We keep getting asked for an end-of-line machine for carton packers, and I'd like us to build our own: a four-axis palletizing robot on its own pedestal, with a suction gripper. Plan on 200 a year. The heaviest carton is 50 kg and its top may be as small as 400 x 300 mm; cartons are 300 high with closed tops. They arrive in front of the robot with their tops about 1,000 above the floor, and I want 2,000 mm of reach from the waist axis there. A 1,200 x 1,000 pallet, 150 high, stands on the floor at either side, its long edge towards the robot, and takes four layers. So it has to swing 120° each way and turn a carton half a turn. Seven full-weight cartons a minute, always carried level.

Space is tight: 1.3 x 1.2 m of floor, 3.4 m of clear height. It moves by forklift, so keep the whole thing under 1,100 kg. It gets bolted down with M24 floor anchors. Customers will fit their own grippers later, so the tool flange must be ISO 9409-1-125-6-M10.

The hall gives us 380 V three-phase, 7 kW for the robot, and air at 6 bar. Drives and controls live in a separate cabinet that connects through two size 24B sockets. If the air supply fails with a carton up, the robot must hold on long enough to put it down. If the mains fail, the arm must not sag. The cell will be fenced.

---

**What the pallet asks of the arm**

With the pallet's near edge 700 from the waist axis, carton centres lie between radii of 850 and 1,601. The gripper must meet carton tops at 450 for the first layer and 1,350 for the fourth. The infeed asks for 2,000 at a height of 1,000.

A gantry could do this, but its legs would have to stand around both pallets, far outside 1.3 x 1.2 m. An arm on a column fits. I take a lower arm of 850 and a forearm of 1,070, with the shoulder 140 ahead of the waist and the tool 170 ahead of the wrist. Opened to 153°, the links span 1,868, so they reach 2,178; the controller stops at 2,000.

The shoulder stands 1,720 high. At radius 850 the cups then rise to 1,561, which is 211 above the fourth layer's tops. That is less than a carton's height, so the near row's middle carton comes in from the side, before its neighbour there. A shoulder 300 lower would not reach it.

**Keeping the carton level without a wrist motor**

A motorised wrist would put another drive at the far end of the forearm. Levelling rods do the job instead. A rear rod of 850 keeps a triangle at the elbow upright, and an upper rod of 1,070 passes that attitude to the wrist. Both are 42.4 x 4 steel tubes with welded eyes.

The elbow motor also stays off the arm. Its reducer and motor weigh about 35 kg; carried at the elbow, even with half the drive rod taken off, they would add about 230 N m to the shoulder's static torque, and be swung on every cycle. So a crank on the shoulder axis turns the forearm through a drive rod, as a third parallelogram.

**Four drives and what they must hold**

- **Shoulder:** about 148 kg acts at the elbow: 148 x 9.81 x 0.837 = 1,215 N m. The lower arm's own weight brings that to about 1,370. A 2 kW motor through a 171:1 cycloidal reducer gives 1,560 rated and 3,900 peak.
- **Elbow:** carton, gripper and wrist are 91 kg: 91 x 9.81 x 1.07 = 955 N m, or about 1,000 with the forearm's weight. The drive gives 9.55 x 171 x 0.8 = 1,300.
- **Waist:** carton and gripper at 2 m make 300 kg m², and I estimate 200 more for the arm itself: 575 N m at 1.15 rad/s², the most that the cups allow a full carton. The empty way back asks more, about 970: 256 kg m² at 3.8 rad/s². The drive gives 1,120.
- **Tool:** a 0.75 kW motor through 81:1 gives 150 N m.

A spring balancer beside the lower arm helps the shoulder when it leans forward: 1,480 N on a lever of 0.21 m is about 310 N m.

The waist reducer's own bearings carry the whole arm. I estimate 3,400 N m of tipping moment against 3,920 allowed. That holds only if the controller limits a full carton to 2 m/s² upward and 4 m/s² sideways; the cups ask for a lower sideways limit still. The reducer is hollow, so cables and hoses rise through its centre, and the motor sits behind the axis on a 4:1 gear pair.

**The rod that folds the arm**

With the arm folded to 30°, the crank stands only 22° from the drive rod. Peak torque then pulls the rod with 3,900 / (0.27 x sin 22°) = 39 kN. The rod must bow to the rear to clear the lower arm, so its middle lies 64 off the line of pull. A ductile-iron I-section 92 deep and 40 wide takes this at 26 MPa in tension plus 65 in bending. The eyes are the weakest place, at an estimated 140 MPa. EN-GJS-400-15 yields at 250, but the model names no grade yet, and must. Each eye holds a sealed double-row roller bearing.

The elbow, triangle and wrist turn on preloaded taper-roller pairs. The levelling rods' eyes carry less and hold two 6205 ball bearings each.

**Castings above, plate and tube below**

At 200 a year, sand casting suits the hollow, curved parts; die-casting tools for pieces this size would not be worked enough. The turret is grey iron, because it carries three drives and its mass stays near the waist. Lower arm, forearm and wrist housing are A356 aluminium, aged to T6, because they are lifted on every cycle. Casting asks for 1.5° of draft, rounded roots, core openings, and stock on the faces that are machined.

The pedestal is sawn S235 tube and laser-cut plate, welded. Its 350 square riser is faced after welding and carries a ground mounting plate. Covers are laser-cut sheet, folded where they need flanges.

**Holding 50 kg by a small lid**

The gripper has 54 cups at a pitch of 48. A 400 x 300 top covers 42 of them. At 60 kPa these hold 42 x 804 mm² x 0.06 = 2,030 N. The controller holds a full carton to 2.3 m/s² sideways, in work and on the emergency ramp. At a friction of 0.5, the carton then asks 50 x 11.8 + 50 x 2.3 / 0.5 = 820 N. A ball valve in each cup's fitting shuts off the uncovered ones, and a vacuum switch blocks the lift below 60 kPa.

The corner cups set the sideways limit. The pull acts 150 below the lid, and when it runs along the turning carton's diagonal, it adds 9.7 N to the 14.0 that weight and lift put on a corner cup. The cup holds 48, so it keeps 2.0 against lifting off, which is what porous cardboard asks for. At 4 m/s² it would keep only 1.6, and at 6 only 1.2.

A steady swing may use 1.5 of the 2.3 m/s², which is 50° a second or 1.73 m/s at full reach. That leaves √(2.3² - 1.5²) = 1.74 m/s² for braking, so the emergency ramp takes 1.0 s at most. The safety relay waits 1.2 s before it lets the brakes close.

A 10 l receiver in the pedestal covers a failed supply. Falling from 6 to 4 bar it gives 20 l, and the ejector uses 110 l/min: 11 s, where setting down takes about 2.

**Cables, hoses and hard stops**

The wrist's lines climb inside the lower arm, cross the elbow and leave through the forearm's side. They are clamped at each link, with free loops across shoulder, elbow and wrist. At the gripper, two hoses and a switch lead form a spring-back coil, so that a turn of the tool does not pull on the fittings.

At the waist, a steel pin in a polyurethane sleeve meets a block at about 164°. Peak torque puts 2,940 / 0.175 = 16.8 kN on it, which bends the 35 mm pin at about 200 MPa; S235 bar thick enough for its 72 mm flange yields at 215. A padded bar across the turret, a cushion in the balancer and a buffer on the lower arm stop the arms.

**Putting it together and looking after it**

The pedestal is welded and painted first. The turret goes on with its waist reducer and is screwed down from inside the riser. The lower arm is hung between the cheeks with crank and hub inside it, and both side reducers are pushed in from outside. Forearm, triangle, wrist, upper rod, balancer and gripper follow, then harness and covers.

The taper pivots have grease nipples. Gauge-pin holes set the zeros of shoulder, elbow and tool, and two facing pins mark the waist's.

**Check against the brief**

- **50 kg carton:** held by calculation, at 2.3 m/s² sideways. The safety against slipping is 2,030 / 820 = 2.5, and the corner cups keep 2.0 against lifting off, where porous cardboard asks for 2. That leaves nothing to spare, so the limit still has to be tested on real lids before the robot is released for full cartons.
- **2,000 reach at 1,000 high:** met, for cup heights from 747 up.
- **Pallet, four layers:** met, if the fourth layer's near row is filled in the order given above. The first layer reaches 1,653 against 1,601.
- **Swing and turn:** met, ±150° and ±360°.
- **Carried level:** met by the linkage, as its rods of 850 and 1,070 match the arms.
- **Seven a minute:** missed at full reach. The planned moves add up to 8.0 s, 2.6 of them for the swing with a full carton. That leaves only 0.6 s for gripping and release, and they swing just 90°, from a pick-up at 1,337. At 2,000, a swing of 120° takes 120 / 50 + 1.0 = 3.4 s, which makes at least 8.8 s against 8.57, even before gripping and release. The path must draw the carton in as it swings, and be worked out anew before it is tested.
- **Floor:** met, 1,180 x 1,043 over fork pockets and air coupling.
- **Height:** met, about 3,030 with the lower arm upright and the forearm 13° up.
- **Mass:** met, about 980 kg.
- **Forklift:** to be tested. The fork pockets stand 1,000 apart between centres, so the truck's forks must spread nearly that wide. The buyer has yet to be asked; if his can't, pockets and base must be redrawn.
- **Anchors, sockets and tool flange:** met, with six 26 mm holes, two size 24B sockets, and six M10 on a 125 circle.
- **7 kW:** to be tested. The motors' ratings add up to 6.75 kW before losses, so all four at once would pass 7. The cycle's draw must be worked out first, and the drives' joint power limited to suit.
- **Air failure:** met for a lost supply. If the hose itself bursts, a porous carton falls, hence the fence.
- **Mains failure:** met. The shoulder brake holds 30 x 171 = 5,130 N m against 1,370, and the elbow's 3,420 against about 1,000. If the drives' DC link runs low before the ramp has ended, the brakes close at once. The waist's brake holds 20 x 147 = 2,940 N m, which can stop a full carton at 2 m with 2,940 / 500 x 2 = 12 m/s² sideways. That asks about 65 N of a corner cup that holds 48, so the carton may be thrown off, hence the fence. Whether the link lasts through the ramp is still to be worked out; if not, it needs a buffer.

Weak spots:

- The cups go no lower than 323, and no lower than 424 at the pallet's far corners, so on a 150 pallet a first layer thinner than about 275 cannot be laid in full.
- The folded arm can hit the pedestal, so low down the tool axis must stay outside a radius of 800. The controller's limits don't include this yet, and must.
- The wrist's 34 mm sleeve bends on about 100 at the ends of the forearm's range, where 3.5 diameters would be 119. This stays open until its free loop of 455 is laid anew.
Still open: the reducers' screw circles and lengths must be agreed with their supplier before release. The model still has circles and lengths that nobody has agreed.

design.py (build123d, millimetres) builds the pieces and their assembly, and ends with product, the parts list, where each made piece names the folder of its shop programs. Its other words: bodies: what moves as one, the first standing still; joins: how the copies of a body hold; joints: a tree, each at 0 in the pose drawn; loops: pins that close a linkage; couples: gears, screws, belts and cables; springs: their two ends; cables: drawn only; order: each copy with the way it comes from, and how far; show: about six seconds of the product at work; stands: false if it is held, hung or bolted down; mounted: what a wall, door or bench holds; carries: the load of its use; yearly: how many are made in a year; spec: the ratings, loads, sizes and flows of such a product; drives: what moves each axis; tools: tool points with their payload; unit: two parts of one bought reducer or screw. Part 1 of 5:

FILE: design.py
"""Four-axis palletizing robot, 50 kg, with its pedestal and suction gripper."""

import functools
import math
from collections import defaultdict

from build123d import *


# ---------------------------------------------------------------- skeleton
# A link lies in its own XY plane with its hinges along Z, which is +x of the robot. Angles rise from +y (rear) toward +z.
MOUNT_Z = 1300
SHOULDER_Y, SHOULDER_Z = -140, 1720
LOWER_ARM, LOWER_ANGLE = 850, 73
FOREARM, FORE_ANGLE = 1070, 22
CRANK, CRANK_ANGLE = 270, 30
REAR_LEVEL, REAR_LEVEL_ANGLE = 340, 30
FRONT_LEVEL, FRONT_LEVEL_ANGLE = 330, 148
TOOL_AHEAD, WRIST_FLOOR = 170, -80
LEVEL_X = -112  # plane of both levelling rods
BALANCER_X, LUG_RISE = 140, 215
DRAFT, STOCK, BLEND = 1.5, 3, 3  # of the castings; the foundry delivers those of A356 solution treated and aged to T6

# ---------------------------------------------------------------- screws: pitch, tap drill, clearance hole, head, key
# Cap screws are class 10.9. All threads from the mounting plate upward, the balancer's too, are set with threadlocker
THREAD = {3: (0.5, 2.5, 3.4, 5.5, 2.5), 4: (0.7, 3.3, 4.5, 7, 3), 5: (0.8, 4.2, 5.5, 8.5, 4), 6: (1, 5, 6.6, 10, 5), 8: (1.25, 6.8, 9, 13, 6),
          10: (1.5, 8.5, 11, 16, 8), 12: (1.75, 10.2, 13.5, 18, 10), 16: (2, 14, 17.5, 24, 14)}
RELIEFS = {8: (6, 2), 16: (13, 3)}  # root and width of the undercut that lets a turned thread screw home to its shoulder
COUNTERSINK = 22.6  # for an ISO 10642 M10
G18, G14, G38 = 9.728, 13.157, 16.662  # ISO 228 pipe threads
PIPE = {G18: (0.907, 8.8), G14: (1.337, 11.8), G38: (1.337, 15)}
SLIP, WIDE_PLAY = 0.04, 0.16  # off a shaft that is pushed into its bore; in a bore too wide for the boring head
CLINCH = {4: (5.4, 7.9), 5: (6.4, 8.7)}  # shank and body of the self-clinching nuts
DOWEL_TIGHT, DOWEL_FREE = 7.97, 8.2  # reamed and drilled for ISO 8734 dowels of 8, which only clock; the free hole takes up two jigs' errors
N7, J7, G6 = -0.04, -0.01, -0.02  # on the housings and shafts of bearings; J7 leaves a ball bearing in steel or iron its play, and G6 lets a shaft slide through clamped cones
SEAL_LEAD = 3  # a cone of this length, and as much under size, eases a shaft into its lip seal
DRAIN_D, DRAIN_L, DRAIN_GROOVE = 10, 12, (16, 2.5, 1.5)  # old grease leaves an upright reducer through the foot of its carrier; mean diameter, width and depth for the O-ring there
GAUGE = 10  # holes that a gauge pin finds in line when an axis stands at its zero

# ---------------------------------------------------------------- pedestal
BASE_W, BASE_L, BASE_T, BASE_CORNER = 870, 1040, 25, 30
ANCHORS = [(x, y) for x in (-395, 395) for y in (-175, 0, 175)]  # for M24 floor anchors
JACKS = [(x, y) for x in (-395, 395) for y in (-320, 320)]  # M16, to level it before it is grouted
POCKET_W, POCKET_H, POCKET_L, POCKET_WALL, POCKET_R, POCKET_X, POCKET_Y = 180, 120, 160, 8, 12, 500, 440
FOOT_L, FOOT_T, GUSSET_H, GUSSET_T = 130, 15, 85, 10
FOOT_X = POCKET_X - POCKET_W / 2 - FOOT_L / 2
FOOT_HOLES = [(x, y) for x in (-45, 30) for y in (-55, 55)]
LEG, LEG_WALL, LEG_AT, BRACE, BRACE_WALL, BRACE_Z = 100, 6, 230, 60, 5, 500
DECK, DECK_T, DECK_TOP, CABLE_WAY = 590, 30, 990, 220
LEG_L, BRACE_L = DECK_TOP - DECK_T - BASE_T, 2 * LEG_AT - LEG
SHEET, SHEET_R = 2, 2
CABINET_W, CABINET_FRONT, CABINET_BACK, CABINET_TOP = 700, -310, 345, 1000
SKIN_H = CABINET_TOP - SHEET - BASE_T
DOOR_W, DOOR_H, DOOR_Z, DOOR_GAP, DOOR_FRAME_T = 496, 844, 502, 2, 3
DOOR_SCREWS = [(x, y) for x in (-232, 232) for y in (-394, 394)]
PULLS, PULL_W, PULL_H = [(-170, 122), (170, 122)], 100, 36
COVER_W, COVER_H, COVER_Y, COVER_Z = 176, 180, -92, 244
COVER_SCREWS = [(x, y) for x in (-78, 78) for y in (-80, 80)]
REAR_PROUD, REAR_FLANGE, REAR_SCREW_Y, REAR_SCREW_Z = 5, 30, 333, (58, 350, 642, 934)
REAR_Y = CABINET_BACK + REAR_PROUD
SOCKETS, SOCKET_SCREWS = [(90, 200), (-90, 200)], [(x, y) for x in (-65, 65) for y in (-17.5, 17.5)]  # size 24B bulkhead housings
HOOD_X, HOOD_Z, HOOD_W, HOOD_H, HOOD_D, HOOD_T = 250, 640, 140, 226, 108, 3
AIR_HOLE, BLOW_OFF_Y, RESERVE_X = (-30, 48), 10, -10
HOOD_SCREWS, AIR_SCREWS = [(x, y) for x in (-45, 45) for y in (-95, 95)], [(AIR_HOLE[0] + x, 80) for x in (-22, 22)]
TOP_PLUG = (190, 222)
RECEIVER_D, RECEIVER_L, RECEIVER_Y, RECEIVER_Z, RECEIVER_FOOT = 206, 360, -100, 125, 4
RECEIVER_SCREWS = [(x, y) for x in (-120, 120) for y in (-90, 90)]
EARTH = (90, 220)  # the pedestal's own earth screw, on a bare spot
RISER, RISER_WALL, RISER_R, RISER_FLANGE_T, MOUNT_T = 350, 10, 15, 22, 19  # EN 10210 tube; the flanges are faced from 25 and the plate is ground from 20
RISER_L = MOUNT_Z - MOUNT_T - DECK_TOP - 2 * RISER_FLANGE_T
MOUNT_SQUARE, MOUNT_WASHER = 300, (13, 24, 2.5)  # ISO 7089 M12
MOUNT_SCREWS = [(MOUNT_SQUARE * (i / 3 - 0.5), MOUNT_SQUARE * (j / 3 - 0.5)) for i in range(4) for j in range(4) if {i, j} & {0, 3}]
MOUNT_DOWELS = [(-MOUNT_SQUARE / 2, 0), (MOUNT_SQUARE / 2, 0)]
STOP_R, STOP_ANGLE, STOP_BLOCK_R, STOP_W, STOP_L, STOP_H, STOP_CORNER = 175, -45, 173, 46, 45, 50, 6
STOP_FOOT_L, STOP_FOOT_H = 100, 14
STOP_SUNK, STOP_SCREWS, STOP_SCREW_Z = 5, [(x, y) for x in (-11, 11) for y in (-37, 37)], 2  # its foot is keyed into the plate
STOP_FLANGE_D, STOP_FLANGE_T, STOP_PCD, STOP_PIN_L = 72, 15, 54, 62
STOP_D, STOP_PAD_BORE, BAR_PAD_D = 35, 35.5, 60  # the stops' steel cores, and polyurethane sleeves that are shut in at both ends
STOP_PAD_D, STOP_PAD_L = 50, 61  # the waist's sleeve swings past the zero pin on the plate

# ---------------------------------------------------------------- waist (heights from the reducer's upper face)
WAIST_D, WAIST_H, WAIST_FOOT = 250, 82, 12
TURRET_Z = MOUNT_Z + WAIST_H
WAIST_CASE_PCD, WAIST_CARRIER_PCD, WAIST_PILOT = 233, 150, 120
WAIST_DRAIN = (0, 89)
WAIST_CASE_ANGLES = [90 + 22.5 * k for k in range(2, 15)]
MODULE, GEAR_TEETH, PINION_TEETH, BACKLASH = 2, 100, 25, 0.16
WAIST_MOTOR_Y, WAIST_MOTOR_Z = MODULE * (GEAR_TEETH + PINION_TEETH) / 2, 73
GEAR_Z, GEAR_T, GEAR_HUB, GEAR_PCD, SLEEVE_D = 15, 20, 26, 118, 80
GEAR_ROOM, GEAR_ROOM_D, PINION_ROOM_D = 39, 210, 62
TUBE_D, TUBE_PCD, SEAL_D, MOTOR_SEAT = 65, 84, 90, 136
GRIP_D, GRIP_H, GRIP_SCREWS = 56, 24, [(-60, 0), (60, 0)]
BUNDLE = {"waist": (18, 0, 12), "shoulder": (18, -60, 12), "elbow": (18, 180, 12), "tool": (18, -120, 9), "trunk": (18, 120, 12), "air": (18, 60, 8),
          "blow-off": (5, 90, 6), "switch": (5, -90, 5)}  # radius, angle and diameter of each cable in the waist
DRAINS = [(x, -238) for x in (-66, -22, 22, 66)] + [(i * x, y) for i in (-1, 1) for x, y in ((104, -180), (88, 152), (104, 180))]  # they also hold the casting for machining
SHOULDER = (SHOULDER_Y, SHOULDER_Z - TURRET_Z)
TUB_PLAN = [(0, -267), (80, -265, 30), (200, -135, 90), (200, 90, 40), (125, 215, 25), (0, 215)]  # its near half
TUB_BOTTOM, TUB_TOP, TUB_WALL, TUB_FLOOR, DECK_Z, DECK_D, NOTCH, WING = 6, 148, 12, 22, 68, 266, 100, (150, -150, 255)
CHEEK_R, CHEEK_IN, CHEEK_OUT, CHEEK_SEAT, CHEEK_EDGE, CHEEK_BLEND = 180, 158, 230, 175, 12, 6
CHEEK_FEET, CHEEK_LEAN, CHEEK_RECESS = [(-87, 40, 30), (40, 40, 30)], [(189, 0), (CHEEK_OUT, 250, 300)], [(*SHOULDER, 147), (-48, 152, 24)]
CONE_X, CONE_D, CONE_FOOT_D, RELIEF_X = 116, 272, 310, 150
LEVEL_LUG_X, LEVEL_EYE = (-139, -186), (135, 568)  # with the casting's third lifting eye
CHEEK_WAY, CHEEK_WAY_D = (-56, 164), 42  # for the motor's cables
LUG_IN, LUG_OUT, BOSS_R = 160, 196, 40
EYEBOLT, EYEBOLT_BOSS = (195, -55, 514), 38
FORK_PADS, FORK_PAD_X, FORK_PAD_Z = (-53, 53), 211, (36, 84)
BOX_Y, BOX_W, BOX_D, BOX_H, BOX_Z, BOX_LIP = 215, 270, 120, 70, 68, 16
BOX_SCREWS, BOX_WAYS = [(-35, 42), (35, 42)], [(-90, 42), (90, 42)]
LID_SCREWS = [(x * (BOX_W / 2 + 9), y) for x in (-1, 1) for y in (25, 95)]
BOARD_W, BOARD_L, BOARD_T, BOARD_Y, BOARD_LIFT = 110, 60, 1.6, 72, 8
BOARD_TRUNK, BOARD_CELL, BOARD_PLUGS = (-43, 0), (8, 17), [(36 - 20 * k, -18) for k in range(4)]
BOARD_HOLES = [(x, y) for x in (-50, 50) for y in (-25, 25)]
ZERO_PIN, ZERO_ANGLE, ZERO_PIN_L = 141, 50, 43
BAR_R, BAR_ANGLE, BAR_BOSS, BAR_SEAT, BAR_FACE, BAR_PLAY = 198, -31.5, 38, 48, 220, 0.5  # the stop bar, seen from the shoulder's axis

# ---------------------------------------------------------------- shoulder and elbow drives (from the reducer's output face outward)
OUTPUT_X, CASE_D, CASE_FLANGE_D, CASE_PCD, CARRIER_PCD, CARRIER_PILOT = 108, 240, 280, 260, 140, 110
CASE_SEAT, CASE_FACE, CASE_END, ADAPTER_FACE = CHEEK_SEAT - OUTPUT_X, 92, 98, 110
WASHER_D, WASHER_T, WASHER_SEAT = 20, 2, 236  # ISO 7089 M10, on a turned face under each of the adapter's screws
# servo motors: flange, pilot, screw circle, screw, shaft, its length, key, body length, whole length
MOTORS = {180: (180, 114.3, 200, 12, 35, 79, 10, 146, 190), 130: (130, 110, 145, 8, 22, 55, 8, 118, 160), 80: (80, 70, 90, 6, 19, 35, 6, 108, 135)}
SHAFT_SCREWS = {180: (8, 70), 130: (6, 20), 80: (6, 30)}  # hold each input gear on its motor's shaft
ADAPTERS = {180: (192, 55, 72), 130: (122, 55, 72)}  # motor face, input gear's sleeve, lip seal; the gear's teeth of 40 pass clear through the lip
TOWER_CORNER = {180: 34, 130: 25}

# ---------------------------------------------------------------- links
LOWER_SIDE = [(0, -122), (250, -93, 2000), (660, -86, 100), (LOWER_ARM, -52), (LOWER_ARM, 56), (765, 85, 300), (650, 102, 300), (170, 107, 1500), (0, 122)]
LOWER_HALF = [(0, 93), (250, 83, 2000), (635, 75, 25), (660, 50, 15), (LOWER_ARM, 48)]
ROOM_SIDE = [(-175, -131), (250, -84, 2000), (555, -79, 60), (605, -67, 60), (660, -67, 100), (790, -46), (790, 60), (655, 84, 100), (610, 93, 100), (170, 98, 1500), (-175, 128)]
ROOM_HALF = [(-175, 91), (250, 74, 2000), (612, 66, 20), (655, 33, 20), (790, 32)]  # walls of 9 in the shaft and 17 in the neck
EAR_R, EAR_TAPER, FAR_EAR, NEAR_EAR, HEAD_R, HEAD_HALF, ARM_BLEND = 132, 100, (-95, -62), 70, 60, 50, 8
ZERO_MARK, CRANK_MARK = (158, 25), (160, 0)  # in line with a hole in the cheek when the lower arm stands upright, and when the crank lies level
NECK_WINDOW_X, NECK_WINDOW_L, NECK_WINDOWS = 735, 96, {1: 56, -1: 44}  # widths of the front one, and of the harness's way out at the back
BACK_STOP = [(-55, 38, 138, NEAR_EAR + 1, 104), (-214, 42, 72, NEAR_EAR + 4, 100)]  # root and tip of the lug that meets the stop bar
BUFFER_X, BUFFER_Y, BUFFER_D, BUFFER_H = 624, -85, 40, 20  # the drive rod's front meets it when the arm folds, and the rod's upper eye when it stretches
CLAMP_X, CLAMP_Y, CLAMP_T, CLAMP_SEAT, CLAMP_SCREWS = 415, (91, 102), 8, 17, [(0, -20), (0, 20)]  # the harness is clamped behind the front wall
FORE_ROWS = [(-1070, -39, 39, 39), (-960, -33, 52, 42), (-840, -16, 70, 49), (-720, 1, 93, 58), (-600, 16, 122, 66), (-480, 27, 155, 75),
             (-360, 31, 182, 82), (-240, 33, 197, 85), (-120, 34, 198, 85), (0, 32, 187, 85), (112, 18, 158, 85)]  # x, bottom, top and half width
FORE_WALL, FORK_HALF, ELBOW_R, ELBOW_HALF, TAIL_HALF, TIP_R, TIP_HALF = 8, 55, 53, 92, 64, 43, 41
FORE_WAY = [(-330, 84, 26), (-216, 91, 4), (-216, 149, 4), (-330, 142, 26)]  # the harness leaves through the near wall
FORE_PADS = [(-195, 120), (-790, 38)]
TONGUE_X, TONGUE_Z, TONGUE_W, TAB_L, TAB_ANGLE = -24, -26, 48, 36, -30  # the harness bracket reaches in through the way
STRAP_W, STRAP_ENDS, SLEEVE_CLAMP, SLEEVE_CLAMP_ANGLE = 26, (-64, 28), (65, -74), 5  # the sleeve bracket's strap, and the screw and slant of its clamp
STRAP_LEG_X, STRAP_LEG_Y = 74, (-84, -44)  # the end of the leg that carries this clamp up the arm, behind the sleeve
FORE_LIFT = [(-265, -45), (-265, 45)]
CRANK_FACES, CRANK_WEB, CRANK_R, CRANK_PILOT = (-62, -24), (-52, -28), 95, 100
TRIANGLE_FACES, TRIANGLE_WEB, TRIANGLE_BAR = (-176, -ELBOW_HALF - 3), (-166, -146), 19
WRIST_FRONT, WRIST_HALF, WRIST_WALL, WRIST_FLOOR_T, WRIST_RIM, WRIST_GAP, HORN, HORN_RIBS = -271, 85, 11, 22, 32, 46, (-85, -48), -56
HORN_RECESS = [(-252, -57, 12), (-80, -57, 12), (-80, 68, 12), (-252, 150, 12)]  # between the horn's two ribs
WRIST_PADS, WRIST_PAD_X, WRIST_PAD_Y = (-29, 29), -276, (-28, 4)
GUARD_T, SLEEVE_BRACKET_T, HARNESS_BRACKET_T, SENSOR_BRACKET_T = 4, 5, 3, 6  # each bears a hand's 250 N at its tip
GUARD_X, GUARD_W, GUARD_SCREWS, GUARD_PORT = -200, 80, [(-25, -25), (25, -25)], (0, -5)
WRIST_CLAMP, WRIST_FORK, FLOOR_STOCK = (-68, 16), -85, 5

# ---------------------------------------------------------------- pivots, their insides
EYE_D, EYE_W, EYE_FLAT, ROD_D, ROD_WALL, ROD_BEVEL = 76, 44, 31, 42.4, 4, 3
# The elbow's peak torque pulls the drive rod with 39 kN when the arm is folded: 90 MPa in its I-section and 140 at its eyes
BOW_FRONT, BOW_BACK, BOW_RUN, BOW_HALF, BOW_FLANGE, BOW_WEB, BOW_EYE = 18, 110, 95, 20, 12, 8, 90
PIN_FLANGE_T, PIN_AT, JOURNAL = 8, 56, 25
LIGHT_PIN, HEAVY_PIN = (60, 32, 46), (66, 38, 52)  # flange, shank and screw circle
ELBOW_PCD, ELBOW_SHAFT_D, SLEEVE_FLANGE = 78, 60, 48
BEARINGS = {"6205": (25, 52, 15, 33.6, 33.6), "5006": (30, 55, 34, 40, 40), "32010": (50, 80, 20, 62, 69), "32006": (30, 55, 17, 40, 46), "61836": (180, 225, 22, 194, 194),
            "61816": (80, 100, 10, 87, 87)}
TAPERS = {"32010": (73, 57, ELBOW_SHAFT_D, 8), "32006": (49, 35, HEAVY_PIN[1], 7)}  # the housing's shoulder, the spacer, and the seal's shaft and width

# ---------------------------------------------------------------- balancer (from the elbow pin downward), its inside
BALANCER_D, BALANCER_BORE, BALANCER_TOP, BALANCER_END, BALANCER_NECK = 100, 92, 75, 575, 48
BUSH_D, BUSH_L, BUSH_PLAY, GLAND_T, GLAND_SPIGOT, GLAND_BOSS, WIPER = 32, 30, 0.4, 10, 20, 8, (35, 7)
PISTON_T, PISTON_HUB, BAND_T, BALANCER_ROD = 8, 24, 8, 504
GUIDE_D, GUIDE_BORE, GUIDE_L, CUSHION_D, CUSHION_L = 66, 30, 184, 56, 50  # the cushion meets the gland 2.5 degrees beyond the shoulder's forward limit
JACK_PCD, JACK_SEAT, JACK_SEAT_D, JACK_HOLE, ROD_FLATS, ROD_FLATS_L = 70, 65, 16, 7.5, 22, 18
SPRING_D, SPRING_WIRE, SPRING_COILS, SPRING_FREE = 86, 8, 22, 620  # 660 to 1,480 N and 290 to 650 MPa over the whole stroke

# ---------------------------------------------------------------- tool axis (heights from the reducer's output face)
TOOL_CASE_PCD, TOOL_CARRIER_PCD, TOOL_PILOT, TOOL_HEIGHT, TOOL_MOTOR_Z, TOOL_PLATE_D = 131, 60, 36, 65, 87, 116
FLANGE_D, FLANGE_T, FLANGE_PCD, FLANGE_PILOT, FLANGE_RECESS, FLANGE_PIN, STEM_FLANGE_T = 160, 25, 125, 80, 6, 10, 12  # ISO 9409-1-125-6-M10
TOOL_MARK_ANGLE = 120  # a notch in the flange's rim lies under a gauge hole in the wrist's floor
TOOL_DRAIN_R, TOOL_DRAIN_ANGLE, PLUG_SEAT = 38, 150, (16, 5)
HOSE_ANGLE, HOSE_ARM, HOSE_ARM_W = 135, (62, 87), 22  # the far gusset has an arm that takes the pull of the hoses
COIL_TURNS, COIL_PITCH, COIL_TOP, COIL_START = 6, 12, 28, 55
STEM_D, STEM_WALL, STEM_L, STEM_SLOT, STEM_FOOT_T, STEM_GUSSET = 88.9, 4, 160, (24, 86, 78), 8, (34, 98, 10, 6)
MANIFOLD_W, MANIFOLD_L, MANIFOLD_H, END_CAP_T = 120, 260, 38, 12
EJECTOR_D, EJECTOR_L, PORT_D, SIDE_PORTS = 25, 170, 18, [(-10, 0), (10, 0)]
VALVE_SEAT = 2.5  # in each cup's fitting: the draught through an uncovered cup lifts a ball against it, and shuts that cup off
MANIFOLD_SCREWS = [(x, y) for x in (-48, 48) for y in (-105, 105)]
PORT_GROOVE, CAP_GROOVE = (24.5, 3, 2), (30, 2.5, 1.5)  # mean diameter, width and depth for their O-rings
END_CAP_SCREWS = [(x, y) for x in (-51, 51) for y in (-10, 10)]
SENSOR_SCREWS, SPARE_HOLES = ([(x, -8), (x, 8)] for x in (18, 56))
PLATE_W, PLATE_L, LID_T, GASKET_T, GASKET_GAP, PLATE_T, CHANNEL = 276, 436, 12, 1, 0.85, 20, (14, 6)
CUP_PITCH, CUP_COLUMNS, CUP_ROWS = 48, 6, 9
CUP_X = [CUP_PITCH * (i - (CUP_COLUMNS - 1) / 2) for i in range(CUP_COLUMNS)]
CUP_Y = [CUP_PITCH * (j - (CUP_ROWS - 1) / 2) for j in range(CUP_ROWS)]
PLATE_SCREWS = [(x, y) for x in (-96, 96) for y in (-200, -70, 70, 200)] + [(0, -200), (0, 200)]

FLIP = Rot(180, 0, 0)
UP, HANG = (Align.CENTER, Align.CENTER, Align.MIN), (Align.CENTER, Align.CENTER, Align.MAX)
CUT = Mode.SUBTRACT


# ================================================================ sketches and features
def polar(radius, angle):
    return radius * math.cos(math.radians(angle)), radius * math.sin(math.radians(angle))


def at(points, z=0, turn=Location()):
    return [Pos(x, y, z) * turn for x, y in points]


def ring(pcd, count, first=0, centre=(0, 0)):
    return [(centre[0] + x, centre[1] + y) for x, y in (polar(pcd / 2, first + 360 * k / count) for k in range(count))]


def face_of(point, out, x_dir):
    """A place on a face: Z points out of it."""
    return Location(Plane(point, x_dir, out))


def outline(points):
    """A face through corners (x, y), or (x, y, radius) where they are rounded."""
    face = Face(Wire.make_polygon([p[:2] for p in points]))
    for p in points:
        if len(p) > 2:
            face = face.fillet_2d(p[2], [face.vertices().sort_by_distance((p[0], p[1], 0))[0]])
    return face


def panel(width, height, radius=0, centre=(0, 0)):
    corners = [(centre[0] + i * width / 2, centre[1] + j * height / 2) for i, j in ((-1, -1), (1, -1), (1, 1), (-1, 1))]
    return outline([(*p, radius) if radius else p for p in corners])


def belt(circles):
    """The face inside a belt laid anticlockwise round circles (x, y, radius)."""
    pairs = list(zip(circles, circles[1:] + circles[:1]))
    normals = [math.degrees(math.atan2(b[1] - a[1], b[0] - a[0]) - math.acos((a[2] - b[2]) / math.dist(a[:2], b[:2]))) for a, b in pairs]
    on = lambda circle, angle: Vector(circle[:2]) + Vector(polar(circle[2], angle))
    edges = []
    for k, (a, b) in enumerate(pairs):
        start, wrap = normals[k - 1], (normals[k] - normals[k - 1]) % 360
        edges += [Edge.make_three_point_arc(on(a, start), on(a, start + wrap / 2), on(a, start + wrap)), Edge.make_line(on(a, normals[k]), on(b, normals[k]))]
    return Face(Wire(edges))


def disc(diameter, centre=(0, 0)):
    return Pos(*centre) * Face(Wire.make_circle(diameter / 2))


def prism(face, start, end, plane=Plane.XY, taper=0, mode=Mode.ADD):
    """Extrudes a face from one height over the plane to another, narrowing by taper."""
    way = plane.z_dir * math.copysign(1, end - start)
    face = plane.offset(start) * face
    return extrude(face if face.normal_at().dot(way) > 0 else -face, abs(end - start), dir=way, taper=taper, mode=mode)


def drafted(face, parting, low, high, plane=Plane.XY, mode=Mode.ADD):
    """A cast prism that narrows both ways from its parting."""
    halves = [prism(face, parting, end, plane, DRAFT, Mode.PRIVATE) for end in (low, high)]
    return add(halves[0] + halves[1], mode=mode)


def creases(shape, inside):
    """A shape's sharp inside corners, or its sharp outside edges."""
    sides = defaultdict(list)
    for face in shape.faces():
        for edge in face.edges():
            sides[edge].append(face.normal_at(edge @ 0.5))
    return [edge for edge, normals in sides.items() if len(normals) == 2 and normals[0].cross(normals[1]).dot(edge % 0.5) * (-1 if inside else 1) > 0.1]


def blend(part, radius=BLEND):
    """Rounds a casting's inside corners."""
    fillet(creases(part, True), radius)


def rounded(shape, radius):
    return shape.fillet(radius, creases(shape, False))


def pad(face, start, end, radius, plane=Plane.XY, taper=DRAFT):
    """A drafted prism with round edges: a lug to be cast on, or the sand of a pocket."""
    return rounded(prism(face, start, end, plane, taper, Mode.PRIVATE), radius)


def cast_on(casting, shape, radius=BLEND):
    """Joins a shape to a casting, with a fillet all round its root."""
    add(shape)
    blend(casting.part, radius)


def cast_in(core, shape, radius=BLEND):
    """Takes a shape out of a core, so that it stands inside the casting with a fillet all round its root."""
    before = set(creases(core.part, False))
    add(shape, mode=CUT)
    fillet([edge for edge in creases(core.part, False) if edge not in before], radius)


def swept(profile, place=Location(), mode=Mode.ADD):
    """A cast round through corners (diameter, z); a third number is a radius at that corner."""
    return add(place * revolve(Plane.XZ * outline([(d / 2, *rest) for d, *rest in profile]), Axis.Z, mode=Mode.PRIVATE), mode=mode)


def chamfered(profile):
    """The corners (diameter, z) of a turned profile; a third number is a chamfer at that corner."""
    corners = []
    for k, (d, z, *size) in enumerate(profile):
        here = Vector(d / 2, z)
        for other in (profile[k - 1], profile[(k + 1) % len(profile)]) if size else ():
            point = here + (Vector(other[0] / 2, other[1]) - here).normalized() * size[0]
            corners.append((2 * point.X, point.Y))
        corners += [] if size else [(d, z)]
    return corners


def turned(profile, place=Location(), mode=Mode.ADD):
    section = Face(Wire.make_polygon([(d / 2, 0, z) for d, z in chamfered(profile)]))
    return add(place * revolve(section, Axis.Z, mode=Mode.PRIVATE), mode=mode)


def holes(places, diameter, depth):
    with Locations(*places):
        Cylinder(diameter / 2, depth, align=HANG, mode=CUT)


def clear(places, size, depth):
    holes(places, THREAD[size][2], depth)


def stepped(places, wide, sunk, narrow, depth):
    cutter = turned([(0, 0), (wide, 0), (wide, -sunk), (narrow, -sunk), (narrow, -depth), (0, -depth)], mode=Mode.PRIVATE)
    add([place * cutter for place in places], mode=CUT)


def tapped(places, size, depth):
    """Blind threads, drilled three pitches deeper."""
    pitch, core = (THREAD.get(size) or PIPE[size])[:2]
    stepped(places, size, depth, core, depth + 3 * pitch)


def counterbored(places, size, depth, sunk):
    stepped(places, math.ceil(THREAD[size][3] + 1), sunk, THREAD[size][2], depth)


def clinched(places, size, depth=SHEET):
    holes(places, CLINCH[size][0], depth)


def countersunk(places, depth):
    """Holes for ISO 10642 M10 screws."""
    cutter = turned([(0, 2), (COUNTERSINK + 4, 2), *cap_hole(0, -depth)[1:], (0, -depth)], mode=Mode.PRIVATE)
    add([place * cutter for place in places], mode=CUT)


def cap_hole(top, low):
    return [(COUNTERSINK, top), (11, top - 5.8), (11, low)]


def seat(place, diameter, depth, lead=1):
    """A bore with a lead-in chamfer."""
    turned([(0, 0), (diameter + 2 * lead, 0), (diameter, -lead), (diameter, -depth), (0, -depth)], place, CUT)


def faced(centre, diameter, low, high):
    """Takes both ends of a cast boss down to size."""
    holes([Pos(*centre, low), Pos(*centre, high) * FLIP], diameter, 20)


def relief(size, shoulder, way=1):
    root, width = RELIEFS[size]
    turned(tube(root, size, *sorted((shoulder, shoulder + way * width))), mode=CUT)


def seal_lead(diameter, end, way):
    """The corners of a shaft's end that is pushed through a lip seal."""
    return [(diameter - SEAL_LEAD, end), (diameter, end + way * SEAL_LEAD)]


def drilled(diameter, start, depth):
    """The corners of a hole that ends in the drill's point."""
    return [(diameter, -start), (diameter, -depth), (0, -depth - 0.3 * diameter)]


def drain_length(port, plug):
    return -Plane(plug).to_local_coords(port.position).Z - 2


def grease_drain(port, plug):
    """A way down from a reducer's port, and out sideways to a plug."""
    face_groove(port, *DRAIN_GROOVE)
    turned([(0, 0), *drilled(DRAIN_D, 0, DRAIN_L)], port, CUT)
    turned([(0, 0), (10, 0), (10, -10), *drilled(THREAD[10][1], 10, drain_length(port, plug))], plug, CUT)


def face_groove(place, diameter, width, depth):
    turned(tube(diameter - width, diameter + width, -depth, 0), place, CUT)


def folded(path, thickness=SHEET, radius=SHEET_R):
    """The section of a bent sheet whose outer face runs through path; the metal lies on its left."""
    points = [Vector(p) for p in path]
    ways = [(b - a).normalized() for a, b in zip(points, points[1:])]
    near, far = [], []
    for point, a, b in zip(points, ways[:1] + ways, ways + ways[-1:]):
        turn, left = a.cross(b).Z, Vector(-a.Y - b.Y, a.X + b.X) / (1 + a.dot(b))
        radii = [()] * 2 if abs(turn) < 1e-6 else [(radius + thickness,), (radius,)][::1 if turn > 0 else -1]
        near.append((point.X, point.Y, *radii[0]))
        far.append((point.X + left.X * thickness, point.Y + left.Y * thickness, *radii[1]))
    return outline(near + far[::-1])


def box_section(width, height, wall, length, radius):
    prism(panel(width, height, radius), 0, length)
    prism(panel(width - 2 * wall, height - 2 * wall, radius - wall), 0, length, mode=CUT)


def link_sections(rows, corner, wall=0):
    """Box sections across X with round corners, drafted from a parting square to Z."""
    slope, faces = math.tan(math.radians(DRAFT)), []
    for x, y0, y1, half in rows:
        y0, y1, half = y0 + wall, y1 - wall, half - wall
        low, high = y0 + slope * half, y1 - slope * half
        faces.append(Plane.YZ.offset(x) * outline([(y0, 0), (low, -half, corner), (high, -half, corner), (y1, 0), (high, half, corner), (low, half, corner)]))
    return faces


def revolved(profile):
    """A piece that is all turned."""
    with BuildPart() as piece:
        turned(profile)
    return piece.part


def tube(inside, outside, low, high):
    return [(inside, low), (outside, low), (outside, high), (inside, high)]


TAIL = polar(CRANK, CRANK_ANGLE - FORE_ANGLE)
REAR_PIN, FRONT_PIN = polar(REAR_LEVEL, REAR_LEVEL_ANGLE), polar(FRONT_LEVEL, FRONT_LEVEL_ANGLE)
LEVEL_LUG, BALANCER_LUG = (SHOULDER[0] + REAR_PIN[0], SHOULDER[1] + REAR_PIN[1]), (SHOULDER[0], SHOULDER[1] + LUG_RISE)
BAR_AT = (SHOULDER[0] + polar(BAR_R, BAR_ANGLE)[0], SHOULDER[1] + polar(BAR_R, BAR_ANGLE)[1])


def pin_screws(size):
    return ring(size[2], 4, 45)


def pin_seat(place, sunk=0, through=40, size=LIGHT_PIN):
    """The bore and screw holes of a flanged pin, whose flange lies sunk below this face."""
    if sunk:
        holes([place], size[0] + 1, sunk)
    seat(place * Pos(0, 0, -sunk), size[1], through - sunk, 0.5)
    tapped([place * p for p in at(pin_screws(size), -sunk)], 5, 14)


def on_rim(centre, radius, angle, z):
    """A place on a round boss whose axis is Z."""
    x, y = polar(radius, angle)
    return face_of((centre[0] + x, centre[1] + y, z), (x, y, 0), (0, 0, 1))


def grease_way(place, depth):
    holes([place], 6, 9)
    holes([place], THREAD[6][1], depth)


# ================================================================ pedestal
EARTH_AT = Pos(*EARTH, BASE_T) * Rot(0, 0, 90)
RECEIVER, RECEIVER_PORT = Pos(0, RECEIVER_Y, BASE_T), face_of((0, RECEIVER_L / 2 + 8, RECEIVER_Z), (0, 1, 0), (1, 0, 0))
POCKET_FEET = [Pos(i * FOOT_X, j * POCKET_Y, BASE_T) * Rot(0, 0, 90 - 90 * i) for i in (1, -1) for j in (-1, 1)]


def make_base_plate():
    with BuildPart() as plate:
        Box(BASE_W, BASE_L, BASE_T, align=UP)
        chamfer(plate.edges().filter_by(Axis.Z), BASE_CORNER)
        holes(at(ANCHORS, BASE_T), 26, BASE_T)
        holes([foot * p for foot in POCKET_FEET for p in at(FOOT_HOLES)], 12, BASE_T)
        holes(at(JACKS, BASE_T), 16, BASE_T)
        tapped(at([EARTH], BASE_T), 6, 14)
        holes([RECEIVER * p for p in at(RECEIVER_SCREWS)], 8, BASE_T)
    return plate.part


def make_leg():
    with BuildPart() as leg:
        box_section(LEG, LEG, LEG_WALL, LEG_L, 2 * LEG_WALL)
    return leg.part


def make_brace():
    with BuildPart() as brace:
        box_section(BRACE, BRACE, BRACE_WALL, BRACE_L, 2 * BRACE_WALL)
    return brace.part


def make_deck():
    with BuildPart() as deck:
        prism(panel(DECK, DECK, 20), 0, DECK_T)
        holes([Pos(0, 0, DECK_T)], CABLE_WAY, DECK_T)
        clear(at(MOUNT_SCREWS, DECK_T), 12, DECK_T)
    return deck.part


def make_fork_pocket():
    with BuildPart() as pocket:
        box_section(POCKET_W, POCKET_H, POCKET_WALL, POCKET_L, POCKET_R)
    return pocket.part


def make_pocket_foot():
    with BuildPart() as foot:
        x, y = FOOT_L / 2, POCKET_L / 2
        prism(outline([(-x, -y, 15), (x, -y), (x, y), (-x, y, 15)]), 0, FOOT_T)
        clear(at(FOOT_HOLES, FOOT_T), 12, FOOT_T)
    return foot.part


def make_pocket_gusset():
    with BuildPart() as gusset:
        prism(outline([(0, 0), (0, GUSSET_H), (-15, GUSSET_H), (10 - FOOT_L, 10), (10 - FOOT_L, 0)]), -GUSSET_T / 2, GUSSET_T / 2)
    return gusset.part


DOOR = face_of((0, CABINET_FRONT, DOOR_Z), (0, -1, 0), (1, 0, 0))
COVER = face_of((CABINET_W / 2, COVER_Y, COVER_Z), (1, 0, 0), (0, 1, 0))
REAR = face_of((0, REAR_Y, 0), (0, 1, 0), (-1, 0, 0))
HOOD = REAR * Pos(-HOOD_X, HOOD_Z)
REAR_SCREWS = [face_of((i * CABINET_W / 2, REAR_SCREW_Y, z), (i, 0, 0), (0, 1, 0)) for i in (1, -1) for z in REAR_SCREW_Z]
REAR_NUTS = {4: [REAR * socket * p for socket in at(SOCKETS) for p in at(SOCKET_SCREWS)], 5: [p * Pos(0, 0, -SHEET) for p in REAR_SCREWS] + [HOOD * p for p in at(HOOD_SCREWS + AIR_SCREWS)]}


def make_skin():
    with BuildPart() as skin:
        x = CABINET_W / 2
        prism(folded([(-x, CABINET_BACK), (-x, CABINET_FRONT), (x, CABINET_FRONT), (x, CABINET_BACK)]), BASE_T, BASE_T + SKIN_H)
        prism(panel(DOOR_W + 2 * DOOR_GAP, DOOR_H + 2 * DOOR_GAP, 3), 0, -SHEET, Plane(DOOR), mode=CUT)
        prism(panel(COVER_W - 44, COVER_H - 44, 8), 0, -SHEET, Plane(COVER), mode=CUT)  # hand hole
        clinched([COVER * p for p in at(COVER_SCREWS)], 4)
        clear(REAR_SCREWS, 5, SHEET)
    return skin.part


def make_top_sheet():
    with BuildPart() as top:
        x, r = CABINET_W / 2, SHEET + SHEET_R
        prism(outline([(-x, CABINET_FRONT, r), (x, CABINET_FRONT, r), (x, REAR_Y, r), (-x, REAR_Y, r)]), 0, SHEET)
        prism(panel(RISER + 4, RISER + 4, 12), 0, SHEET, mode=CUT)
        holes(at([TOP_PLUG], SHEET), 40, SHEET)
    return top.part


def make_door_frame():
    with BuildPart() as frame:
        prism(panel(DOOR_W + 50, DOOR_H + 50, 5), 0, DOOR_FRAME_T)
        prism(panel(DOOR_W - 56, DOOR_H - 90, 10), 0, DOOR_FRAME_T, mode=CUT)
        for x, y in PULLS:
            prism(panel(PULL_W + 10, PULL_H + 20, 5, (x, y)), 0, DOOR_FRAME_T, mode=CUT)
        clinched(at(DOOR_SCREWS, DOOR_FRAME_T), 5, DOOR_FRAME_T)
    return frame.part


def make_door():
    with BuildPart() as door:
        prism(panel(DOOR_W, DOOR_H, 2), 0, -SHEET)
        for centre in PULLS:
            prism(panel(PULL_W, PULL_H, 2, centre), 0, -SHEET, mode=CUT)
        clear(at(DOOR_SCREWS), 5, SHEET)
    return door.part


def make_side_cover():
    with BuildPart() as cover:
        prism(panel(COVER_W, COVER_H, 3), 0, SHEET)
        clear(at(COVER_SCREWS, SHEET), 4, SHEET)
    return cover.part


def make_rear_panel():
    with BuildPart() as rear:
        x, y = CABINET_W / 2 - SHEET, REAR_Y - REAR_FLANGE
        prism(folded([(x, y), (x, REAR_Y), (-x, REAR_Y), (-x, y)]), BASE_T + 8, BASE_T + SKIN_H - 4)
        for size, places in REAR_NUTS.items():
            clinched(places, size)
        for socket in at(SOCKETS):
            prism(panel(112, 36, 3), 0, -SHEET, Plane(REAR * socket), mode=CUT)
        holes([HOOD * Pos(*AIR_HOLE)], 30, SHEET)
    return rear.part


def make_air_hood():
    with BuildPart() as hood:
        x, y = HOOD_W / 2, HOOD_H / 2
        prism(folded([(-x, HOOD_D), (-x, 0), (x, 0), (x, HOOD_D)], HOOD_T, HOOD_T), -y, y, Plane.XZ)
        for i in (1, -1):
            prism(outline([(i * y, HOOD_D - 45), (i * y, HOOD_D), (i * (y - 35), HOOD_D)]), -x, x, Plane.YZ, mode=CUT)
        clear(at(HOOD_SCREWS + AIR_SCREWS, HOOD_T), 5, HOOD_T)
        holes(at([AIR_HOLE], HOOD_T), 30, HOOD_T)
    return hood.part


def make_riser_tube():
    with BuildPart() as riser:
        box_section(RISER, RISER, RISER_WALL, RISER_L, RISER_R)
    return riser.part


def make_riser_flange():  # it lies on the tube's end, with a fillet weld inside and a V seam outside that is ground flush
    with BuildPart() as flange:
        prism(panel(RISER, RISER, RISER_R), 0, RISER_FLANGE_T)
        holes([Pos(0, 0, RISER_FLANGE_T)], CABLE_WAY, RISER_FLANGE_T)
        holes(at(MOUNT_SCREWS, RISER_FLANGE_T), 12, RISER_FLANGE_T)
        holes(at(MOUNT_DOWELS, RISER_FLANGE_T), DOWEL_TIGHT, RISER_FLANGE_T)
    return flange.part


STOP, ZERO_AT = Rot(0, 0, STOP_ANGLE) * Pos(STOP_BLOCK_R, 0), polar(ZERO_PIN, ZERO_ANGLE)
WAIST_CARRIER_SCREWS, TUBE_SCREWS = ring(WAIST_CARRIER_PCD, 9, 30), ring(TUBE_PCD, 4, 45)
WAIST_DRAIN_PLUG = face_of((0, RISER / 2, -MOUNT_T / 2), (0, 1, 0), (1, 0, 0))


def make_mounting_plate():
    with BuildPart() as plate:
        prism(panel(RISER, RISER, 6), -MOUNT_T, 0)
        seat(Location(), WAIST_PILOT, 5)  # centres the waist reducer
        holes([Location()], TUBE_D + 3, MOUNT_T)
        clear(at(MOUNT_SCREWS + WAIST_CARRIER_SCREWS), 12, MOUNT_T)
        holes(at(TUBE_SCREWS), 6, MOUNT_T)
        holes(at(MOUNT_DOWELS), DOWEL_FREE, MOUNT_T)
        prism(panel(STOP_W + 0.3, STOP_FOOT_L + 0.3, STOP_CORNER), 0, -STOP_SUNK, Plane(STOP), mode=CUT)
        holes([STOP * p for p in at(STOP_SCREWS)], 12, MOUNT_T)
        holes(at([ZERO_AT]), 8, MOUNT_T)
        grease_drain(Pos(*WAIST_DRAIN), WAIST_DRAIN_PLUG)
    return plate.part


def make_stop_block():
    with BuildPart() as block:
        prism(panel(STOP_W, STOP_FOOT_L, STOP_CORNER), -STOP_SUNK, STOP_FOOT_H)
        prism(panel(STOP_W, STOP_L), STOP_FOOT_H, STOP_H)
        counterbored(at(STOP_SCREWS, STOP_FOOT_H), 12, STOP_FOOT_H + STOP_SUNK, STOP_FOOT_H - STOP_SCREW_Z)
    return block.part


# The soft steel pin stands the waist's peak torque (200 MPa). In a crash at full speed it bends at 44 to 68 kN and takes up the arm's 1 kJ; that pulls the block's screws with 21 kN each
# and its own with 26. To renew it, the waist is turned until it hangs between two of the plate's screws. Undone from inside the tub, it drops out of its recess and is drawn out sideways
STOP_PIN = [(0, -STOP_PIN_L), (STOP_D, -STOP_PIN_L, 1), (STOP_D, 0, 2.5), (STOP_FLANGE_D - SLIP, 0, 0.5), (STOP_FLANGE_D - SLIP, STOP_FLANGE_T, 1), (0, STOP_FLANGE_T)]
STOP_PIN_SCREWS, ZERO_FLATS = ring(STOP_PCD, 4, 15), 10
ZERO_PIN_PROFILE = [(0, -ZERO_PIN_L), (14, -ZERO_PIN_L, 3), (14, 0), (8, 0), (8, 11, 0.8), (0, 11)]  # M8; one hangs from the turret over one that stands on the plate
CABLE_TUBE = [(58, -8, 1), (100, -8, 0.5), (100, 0), (TUBE_D, 0), (TUBE_D, 180, 1), (58, 180, 1)]
TUBE_GROOVE = (62.8, 35, 2.5)  # root, height and width: its O-ring keeps the grease from running down beside the tube


def spanner_flats(across, low, high):
    for i in (1, -1):
        prism(panel(20, 60, centre=(i * (across / 2 + 10), 0)), low, high, mode=CUT)


def make_stop_pin():
    with BuildPart() as pin:
        turned(STOP_PIN)
        holes(at(STOP_PIN_SCREWS, STOP_FLANGE_T), 10, STOP_FLANGE_T)
        tapped([Pos(0, 0, -STOP_PIN_L) * FLIP], 10, 22)
    return pin.part


def make_stop_pad():
    return revolved(tube(STOP_PAD_BORE, STOP_PAD_D, -STOP_PAD_L, 0))


def make_zero_pin():
    with BuildPart() as pin:
        turned(ZERO_PIN_PROFILE)
        relief(8, 0)
        spanner_flats(ZERO_FLATS, -ZERO_PIN_L, 10 - ZERO_PIN_L)
    return pin.part


def make_cable_tube():
    with BuildPart() as pipe:
        turned(CABLE_TUBE)
        root, z, width = TUBE_GROOVE
        turned(tube(root, TUBE_D, z - width / 2, z + width / 2), mode=CUT)
        clear(at(TUBE_SCREWS), 6, 8)
    return pipe.part

# ================================================================ waist
def gear_face(teeth):
    """Involute spur teeth of 20 degrees; a tooth stands on +X."""
    pitch_r = MODULE * teeth / 2
    base, tip, root = pitch_r * math.cos(math.radians(20)), pitch_r + MODULE, pitch_r - 1.25 * MODULE
    involute = lambda r: math.sqrt(max(r / base, 1) ** 2 - 1) - math.acos(min(base / r, 1))
    half = lambda r: math.degrees((math.pi * MODULE - BACKLASH) / (4 * pitch_r) + involute(pitch_r) - involute(r))
    start, edges = max(base, root), []
    for k in range(teeth):
        a = 360 * k / teeth
        rise, fall = ([polar(r, a + i * half(r)) for r in (start, (start + tip) / 2, tip)] for i in (-1, 1))
        edges += [Edge.make_three_point_arc(*rise), Edge.make_three_point_arc(rise[2], polar(tip, a), fall[2]), Edge.make_three_point_arc(*fall[::-1])]
        edges.append(Edge.make_three_point_arc(polar(root, a + half(root)), polar(root, a + 180 / teeth), polar(root, a + 360 / teeth - half(root))))
        if start > root:
            edges += [Edge.make_line(polar(root, a + i * half(root)), polar(start, a + i * half(start))) for i in (-1, 1)]
    return Face(Wire(edges))


GEAR_BLANK = [(SLEEVE_D, 0, 1), (MODULE * (GEAR_TEETH + 2), 0), (MODULE * (GEAR_TEETH + 2), GEAR_T), (86, GEAR_T), (86, GEAR_HUB), (SLEEVE_D, GEAR_HUB, 0.5)]
PINION_BLANK = [(22, 0, 0.5), (MODULE * (PINION_TEETH + 2), 0), (MODULE * (PINION_TEETH + 2), 22), (42, 22), (42, 48, 1), (22, 48, 0.5)]
GEAR_SCREWS, PINION_SCREW = ring(GEAR_PCD, 6), face_of((21, 0, 37), (1, 0, 0), (0, 1, 0))


def keyway(shaft, width, low, high, mode):
    """A DIN 6885 key on +X of a shaft, or its way in a hub."""
    play = 0.3 * (mode == CUT)
    prism(panel(shaft / 2 + 3 + play, width, centre=((shaft / 2 + 3 + play) / 2, 0)), low, high, mode=mode)


def make_centre_gear():
    with BuildPart() as gear:
        turned(GEAR_BLANK)
        prism(gear_face(GEAR_TEETH), 0, GEAR_HUB, mode=Mode.INTERSECT)
        counterbored(at(GEAR_SCREWS, GEAR_T), 6, GEAR_T, 7)
    return gear.part


def make_waist_pinion():
    with BuildPart() as pinion:
        turned(PINION_BLANK)
        prism(gear_face(PINION_TEETH), 0, 48, mode=Mode.INTERSECT)
        keyway(22, 8, 0, 48, CUT)
        holes([PINION_SCREW], 6, 8)
    return pinion.part


CHEEKS = [face_of((i * OUTPUT_X, *SHOULDER), (i, 0, 0), (0, i, 0)) for i in (1, -1)]
CASE_SCREWS, CARRIER_SCREWS = ring(CASE_PCD, 16, 11.25), ring(CARRIER_PCD, 6)
WAIST_CASE_SCREWS = [polar(WAIST_CASE_PCD / 2, a) for a in WAIST_CASE_ANGLES]
BOX = Pos(0, BOX_Y, BOX_Z)
BOX_WALL = face_of((0, 0, 0), (0, 1, 0), (-1, 0, 0))
STOP_PIN_AT = Pos(*polar(STOP_R, STOP_ANGLE + 180), TUB_BOTTOM)
STOP_PIN_HEADS = [STOP_PIN_AT * p for p in at(STOP_PIN_SCREWS, DECK_Z - TUB_BOTTOM)]
BAR_PAD = tube(STOP_PAD_BORE, BAR_PAD_D, BAR_PLAY - CHEEK_IN, CHEEK_IN - BAR_PLAY)
BAR_ENDS = [face_of((i * BAR_FACE, *BAR_AT), (i, 0, 0), (0, 1, 0)) for i in (1, -1)]
CHEEK_GAUGES = [face_of((i * CHEEK_OUT, SHOULDER[0] + y, SHOULDER[1] + z), (i, 0, 0), (0, 1, 0)) for i, (y, z) in ((1, (-ZERO_MARK[1], ZERO_MARK[0])), (-1, CRANK_MARK))]
EYEBOLTS = [Pos(*EYEBOLT)]
CHEEK_OUTLINE = [(*SHOULDER, CHEEK_R), *CHEEK_FEET, (*BAR_AT, BAR_BOSS)]
LEVEL_LUG_OUTLINE = [(*LEVEL_LUG, BOSS_R + 1), (*LEVEL_EYE, 25), (-62, 443, 20), (-12, 318, 20)]
WAIST_GREASE = [Pos(i * 80, -20, DECK_Z) for i in (1, -1)]  # fill and vent
FORK_PAD_HOLES = [face_of((i * FORK_PAD_X, y, z), (i, 0, 0), (0, 1, 0)) for i in (1, -1) for y in FORK_PADS for z in FORK_PAD_Z]


def motor_screws(size, centre=(0, 0)):
    return ring(MOTORS[size][2], 4, 45, centre)


def cheek():
    """The near cheek, with the cone that shrouds its reducer."""
    with BuildPart() as part:
        prism(belt(CHEEK_OUTLINE), CHEEK_IN, CHEEK_OUT + 1, Plane.YZ, DRAFT)
        prism(outline([(0, 0), *CHEEK_LEAN, (CHEEK_OUT, 600), (0, 600)]), -200, 400, Plane.XZ, mode=Mode.INTERSECT)
        fillet(part.faces().sort_by(Axis.X)[0].edges(), CHEEK_EDGE)
        fillet(creases(part.part, False), 16)
        with Locations(face_of((CONE_X, *SHOULDER), (1, 0, 0), (0, 0, 1))):
            Cone(CONE_D / 2, CONE_FOOT_D / 2, CHEEK_IN - CONE_X, align=UP)
        blend(part.part, 16)
    return part.part


def cheek_pocket():
    """The room in the near cheek for its reducer, for the reducer's flange, and for the cables."""
    with BuildPart() as part:
        swept([(0, CONE_X - 1), (CASE_D + 10, CONE_X - 1), (CASE_D + 8, RELIEF_X, BLEND), (0, RELIEF_X)], face_of((0, *SHOULDER), (1, 0, 0), (0, 1, 0)))
        add(pad(belt(CHEEK_RECESS), CHEEK_OUT + 5, CHEEK_SEAT + STOCK, 4, Plane.YZ))
        for way in (disc(CASE_D - 2 * STOCK, SHOULDER), disc(CHEEK_WAY_D, CHEEK_WAY)):
            prism(way, RELIEF_X - 5, CHEEK_SEAT + STOCK + 1, Plane.YZ, DRAFT)
    return part.part


def tub_plan(wall=0):
    plan = outline([*TUB_PLAN[:-1], *[(-x, *rest) for x, *rest in TUB_PLAN[-2:0:-1]]])
    return Face(plan.outer_wire().offset_2d(-wall)) if wall else plan


def tub():
    """The tub's near half, down to its deck. Beside the notch for the arm, its front wall runs up into the cheek."""
    (x, y, z), fall = WING, math.tan(math.radians(DRAFT))
    with BuildPart() as part:
        prism(tub_plan(), TUB_BOTTOM, z)
        add(pad(tub_plan(TUB_WALL), 2 * z, DECK_Z, 10, taper=0), mode=CUT)
        split(bisect_by=Plane.YZ)
        prism(outline([(0, TUB_TOP), (NOTCH, TUB_TOP - fall * NOTCH, 10), (x, z), (0, z)]), 0, 300, Plane.XZ, mode=CUT)
        prism(outline([(0, TUB_TOP), (CHEEK_OUT, TUB_TOP - fall * CHEEK_OUT), (CHEEK_OUT, z), (0, z)]), -y, -300, Plane.XZ, mode=CUT)
        fillet([edge for edge in creases(part.part, False) if edge.center().X > 1 and DECK_Z < edge.center().Z < z - 1 and abs(edge.center().Y - y) > 1], BLEND)
    return part.part


def sump():
    """The tub's floor round the deck, which is left full under the motor and over both pins."""
    inside = tub_plan(TUB_WALL + 2) & panel(2 * CHEEK_IN - 4, 600)
    floor = (inside - disc(DECK_D) - disc(40, ZERO_AT) - panel(280, 200, centre=(-62, 160))).faces()[0]
    edges = floor.outer_wire().order_edges()
    corners = [floor.vertices().sort_by_distance(b @ 0)[0] for a, b in zip(edges[-1:] + edges, edges) if (a % 1).get_angle(b % 0) > 5]
    return floor.fillet_2d(9, corners)


@functools.cache
def turret_body():
    """The turret as cast, before its seats are cut."""
    (y, z), pocket = SHOULDER, cheek_pocket()
    with BuildPart() as part:
        add(tub())
        cast_on(part, cheek(), CHEEK_BLEND)
        cast_on(part, pad(belt([(*BALANCER_LUG, BOSS_R), (y - 38, z + 150, 20), (y + 38, z + 150, 20)]), LUG_IN, LUG_OUT + STOCK, 4, Plane.YZ), CHEEK_BLEND)
        cast_on(part, [prism(belt([(middle, height, 13) for height in FORK_PAD_Z]), CHEEK_SEAT, FORK_PAD_X, Plane.YZ, DRAFT, Mode.PRIVATE) for middle in FORK_PADS])
        mirror(about=Plane.YZ)
        cast_on(part, pad(belt(LEVEL_LUG_OUTLINE), *LEVEL_LUG_X, 4, Plane.YZ), CHEEK_BLEND)
        prism(disc(EYEBOLT_BOSS), STOCK, -50, Plane(Pos(*EYEBOLT) * Rot(0, DRAFT, 0)))
        add(pad(panel(140, 150, 20, (0, WAIST_MOTOR_Y + 8)), TUB_FLOOR, WAIST_MOTOR_Z + STOCK, 2))
        prism(disc(WAIST_D + 12), TUB_BOTTOM, -TUB_BOTTOM, taper=DRAFT)
        blend(part.part)
        add([pad(sump(), DECK_Z + 20, TUB_FLOOR, CHEEK_BLEND, taper=0), pocket, pocket.mirror(Plane.YZ)], mode=CUT)
    return part.part


def make_turret():
    with BuildPart() as turret:
        add(turret_body())
        holes([side * Pos(0, 0, CASE_SEAT + STOCK + 1) for side in CHEEKS], CASE_FLANGE_D + 6, STOCK + 1)
        for side in CHEEKS:
            seat(side * Pos(0, 0, CASE_SEAT), CASE_D, CHEEK_SEAT - RELIEF_X)
        tapped([side * p for side in CHEEKS for p in at(CASE_SCREWS, CASE_SEAT)] + at(WAIST_CASE_SCREWS, 0, FLIP) + FORK_PAD_HOLES, 10, 22)
        pin_seat(face_of((LUG_OUT + STOCK, *BALANCER_LUG), (1, 0, 0), (0, 1, 0)), STOCK)
        holes([face_of((-CHEEK_OUT, *eye), (-1, 0, 0), (0, 1, 0)) for eye in (BALANCER_LUG, LEVEL_EYE)], 20, CHEEK_OUT - CONE_X)
        pin_seat(face_of((LEVEL_LUG_X[1], *LEVEL_LUG), (-1, 0, 0), (0, 1, 0)), LEVEL_X - PIN_AT - LEVEL_LUG_X[1], LEVEL_LUG_X[0] - LEVEL_LUG_X[1])
        stepped([end * Pos(0, 0, CHEEK_OUT - BAR_FACE) for end in BAR_ENDS], BAR_SEAT, CHEEK_OUT - BAR_FACE, STOP_D + BAR_PLAY, CHEEK_OUT - CHEEK_IN)
        holes(CHEEK_GAUGES, GAUGE, CHEEK_OUT - CONE_X)
        holes(FORK_PAD_HOLES[1::2], THREAD[10][1], FORK_PAD_X - CHEEK_IN)
        holes(at(DRAINS, DECK_Z), 7, DECK_Z - TUB_BOTTOM)
        # gear chamber
        seat(Pos(0, 0, -TUB_BOTTOM) * FLIP, WAIST_D, TUB_BOTTOM)
        holes([FLIP], GEAR_ROOM_D, GEAR_ROOM)
        seat(Pos(0, 0, GEAR_ROOM) * FLIP, BEARINGS["61816"][1] + J7, 12)
        holes([Pos(0, 0, DECK_Z)], SEAL_D, DECK_Z)
        seat(STOP_PIN_AT * FLIP, STOP_FLANGE_D, STOP_FLANGE_T)
        countersunk(STOP_PIN_HEADS, DECK_Z - TUB_BOTTOM)
        tapped(at([ZERO_AT], TUB_BOTTOM, FLIP), 8, 24)
        motor = Pos(0, WAIST_MOTOR_Y, WAIST_MOTOR_Z)
        prism(panel(150, MOTOR_SEAT + 8, centre=(0, WAIST_MOTOR_Y - 4)), WAIST_MOTOR_Z, WAIST_MOTOR_Z + STOCK + 1, mode=CUT)
        seat(motor, MOTORS[130][1], 7)
        holes([motor], PINION_ROOM_D, WAIST_MOTOR_Z - GEAR_Z + 3)
        tapped([motor * p for p in at(motor_screws(130))], 8, 18)
        holes(WAIST_GREASE, 10, DECK_Z - GEAR_ROOM)
        tapped(at(GRIP_SCREWS, DECK_Z), 6, 14)
        holes([BOX * BOX_WALL * p for p in at(BOX_SCREWS)], 6, 15)
        holes([BOX * BOX_WALL * p for p in at(BOX_WAYS)], 38, 15)
        prism(disc(EYEBOLT_BOSS + 2, EYEBOLT[:2]), EYEBOLT[2], EYEBOLT[2] + 2 * STOCK, mode=CUT)
        tapped(EYEBOLTS, 16, 31)
    return turret.part


def make_stop_bar():  # across the cheeks: it stops the lower arm going back and the crank going down, 2.5 degrees beyond their ranges
    half = BAR_FACE - 2
    with BuildPart() as bar:
        prism(disc(STOP_D), -half, half)
        tapped([Pos(0, 0, half), Pos(0, 0, -half) * FLIP], 10, 22)
    return bar.part


def make_bar_pad():
    return revolved(BAR_PAD)


def make_grip_bracket():  # holds the cables, so that the waist's twist doesn't reach the plugs
    with BuildPart() as bracket:
        prism(folded([(-70, 0), (-44, 0), (-44, GRIP_H), (44, GRIP_H), (44, 0), (70, 0)]), -36, 36, Plane.XZ)
        holes([Pos(0, 0, GRIP_H + SHEET)], GRIP_D, SHEET)
        clear(at(GRIP_SCREWS, SHEET), 6, SHEET)
    return bracket.part


def make_junction_box():  # its four corner seams are welded shut
    with BuildPart() as box:
        x, wall = BOX_W / 2, SHEET + SHEET_R
        path = [(-x - BOX_LIP, BOX_H), (SHEET - x, BOX_H), (SHEET - x, SHEET), (x - SHEET, SHEET), (x - SHEET, BOX_H), (x + BOX_LIP, BOX_H)]
        prism(folded(path[::-1]), -wall, wall - BOX_D, Plane.XZ)
        prism(folded([(0, BOX_H), (0, 0), (BOX_D, 0), (BOX_D, BOX_H)]), wall - x, x - wall, Plane.YZ)
        clear([BOX_WALL * p for p in at(BOX_SCREWS, SHEET)], 6, SHEET)
        holes([BOX_WALL * p for p in at(BOX_WAYS, SHEET)], 30, SHEET)
        clinched(at(LID_SCREWS, BOX_H), 4)
        holes([Pos(0, BOARD_Y, SHEET) * p for p in at(BOARD_HOLES)], 4.2, SHEET)
    return box.part


def make_box_lid():
    with BuildPart() as lid:
        prism(panel(BOX_W + 2 * BOX_LIP, BOX_D + 2, 3, (0, BOX_D / 2 + 1)), 0, SHEET)
        clear(at(LID_SCREWS, SHEET), 4, SHEET)
    return lid.part
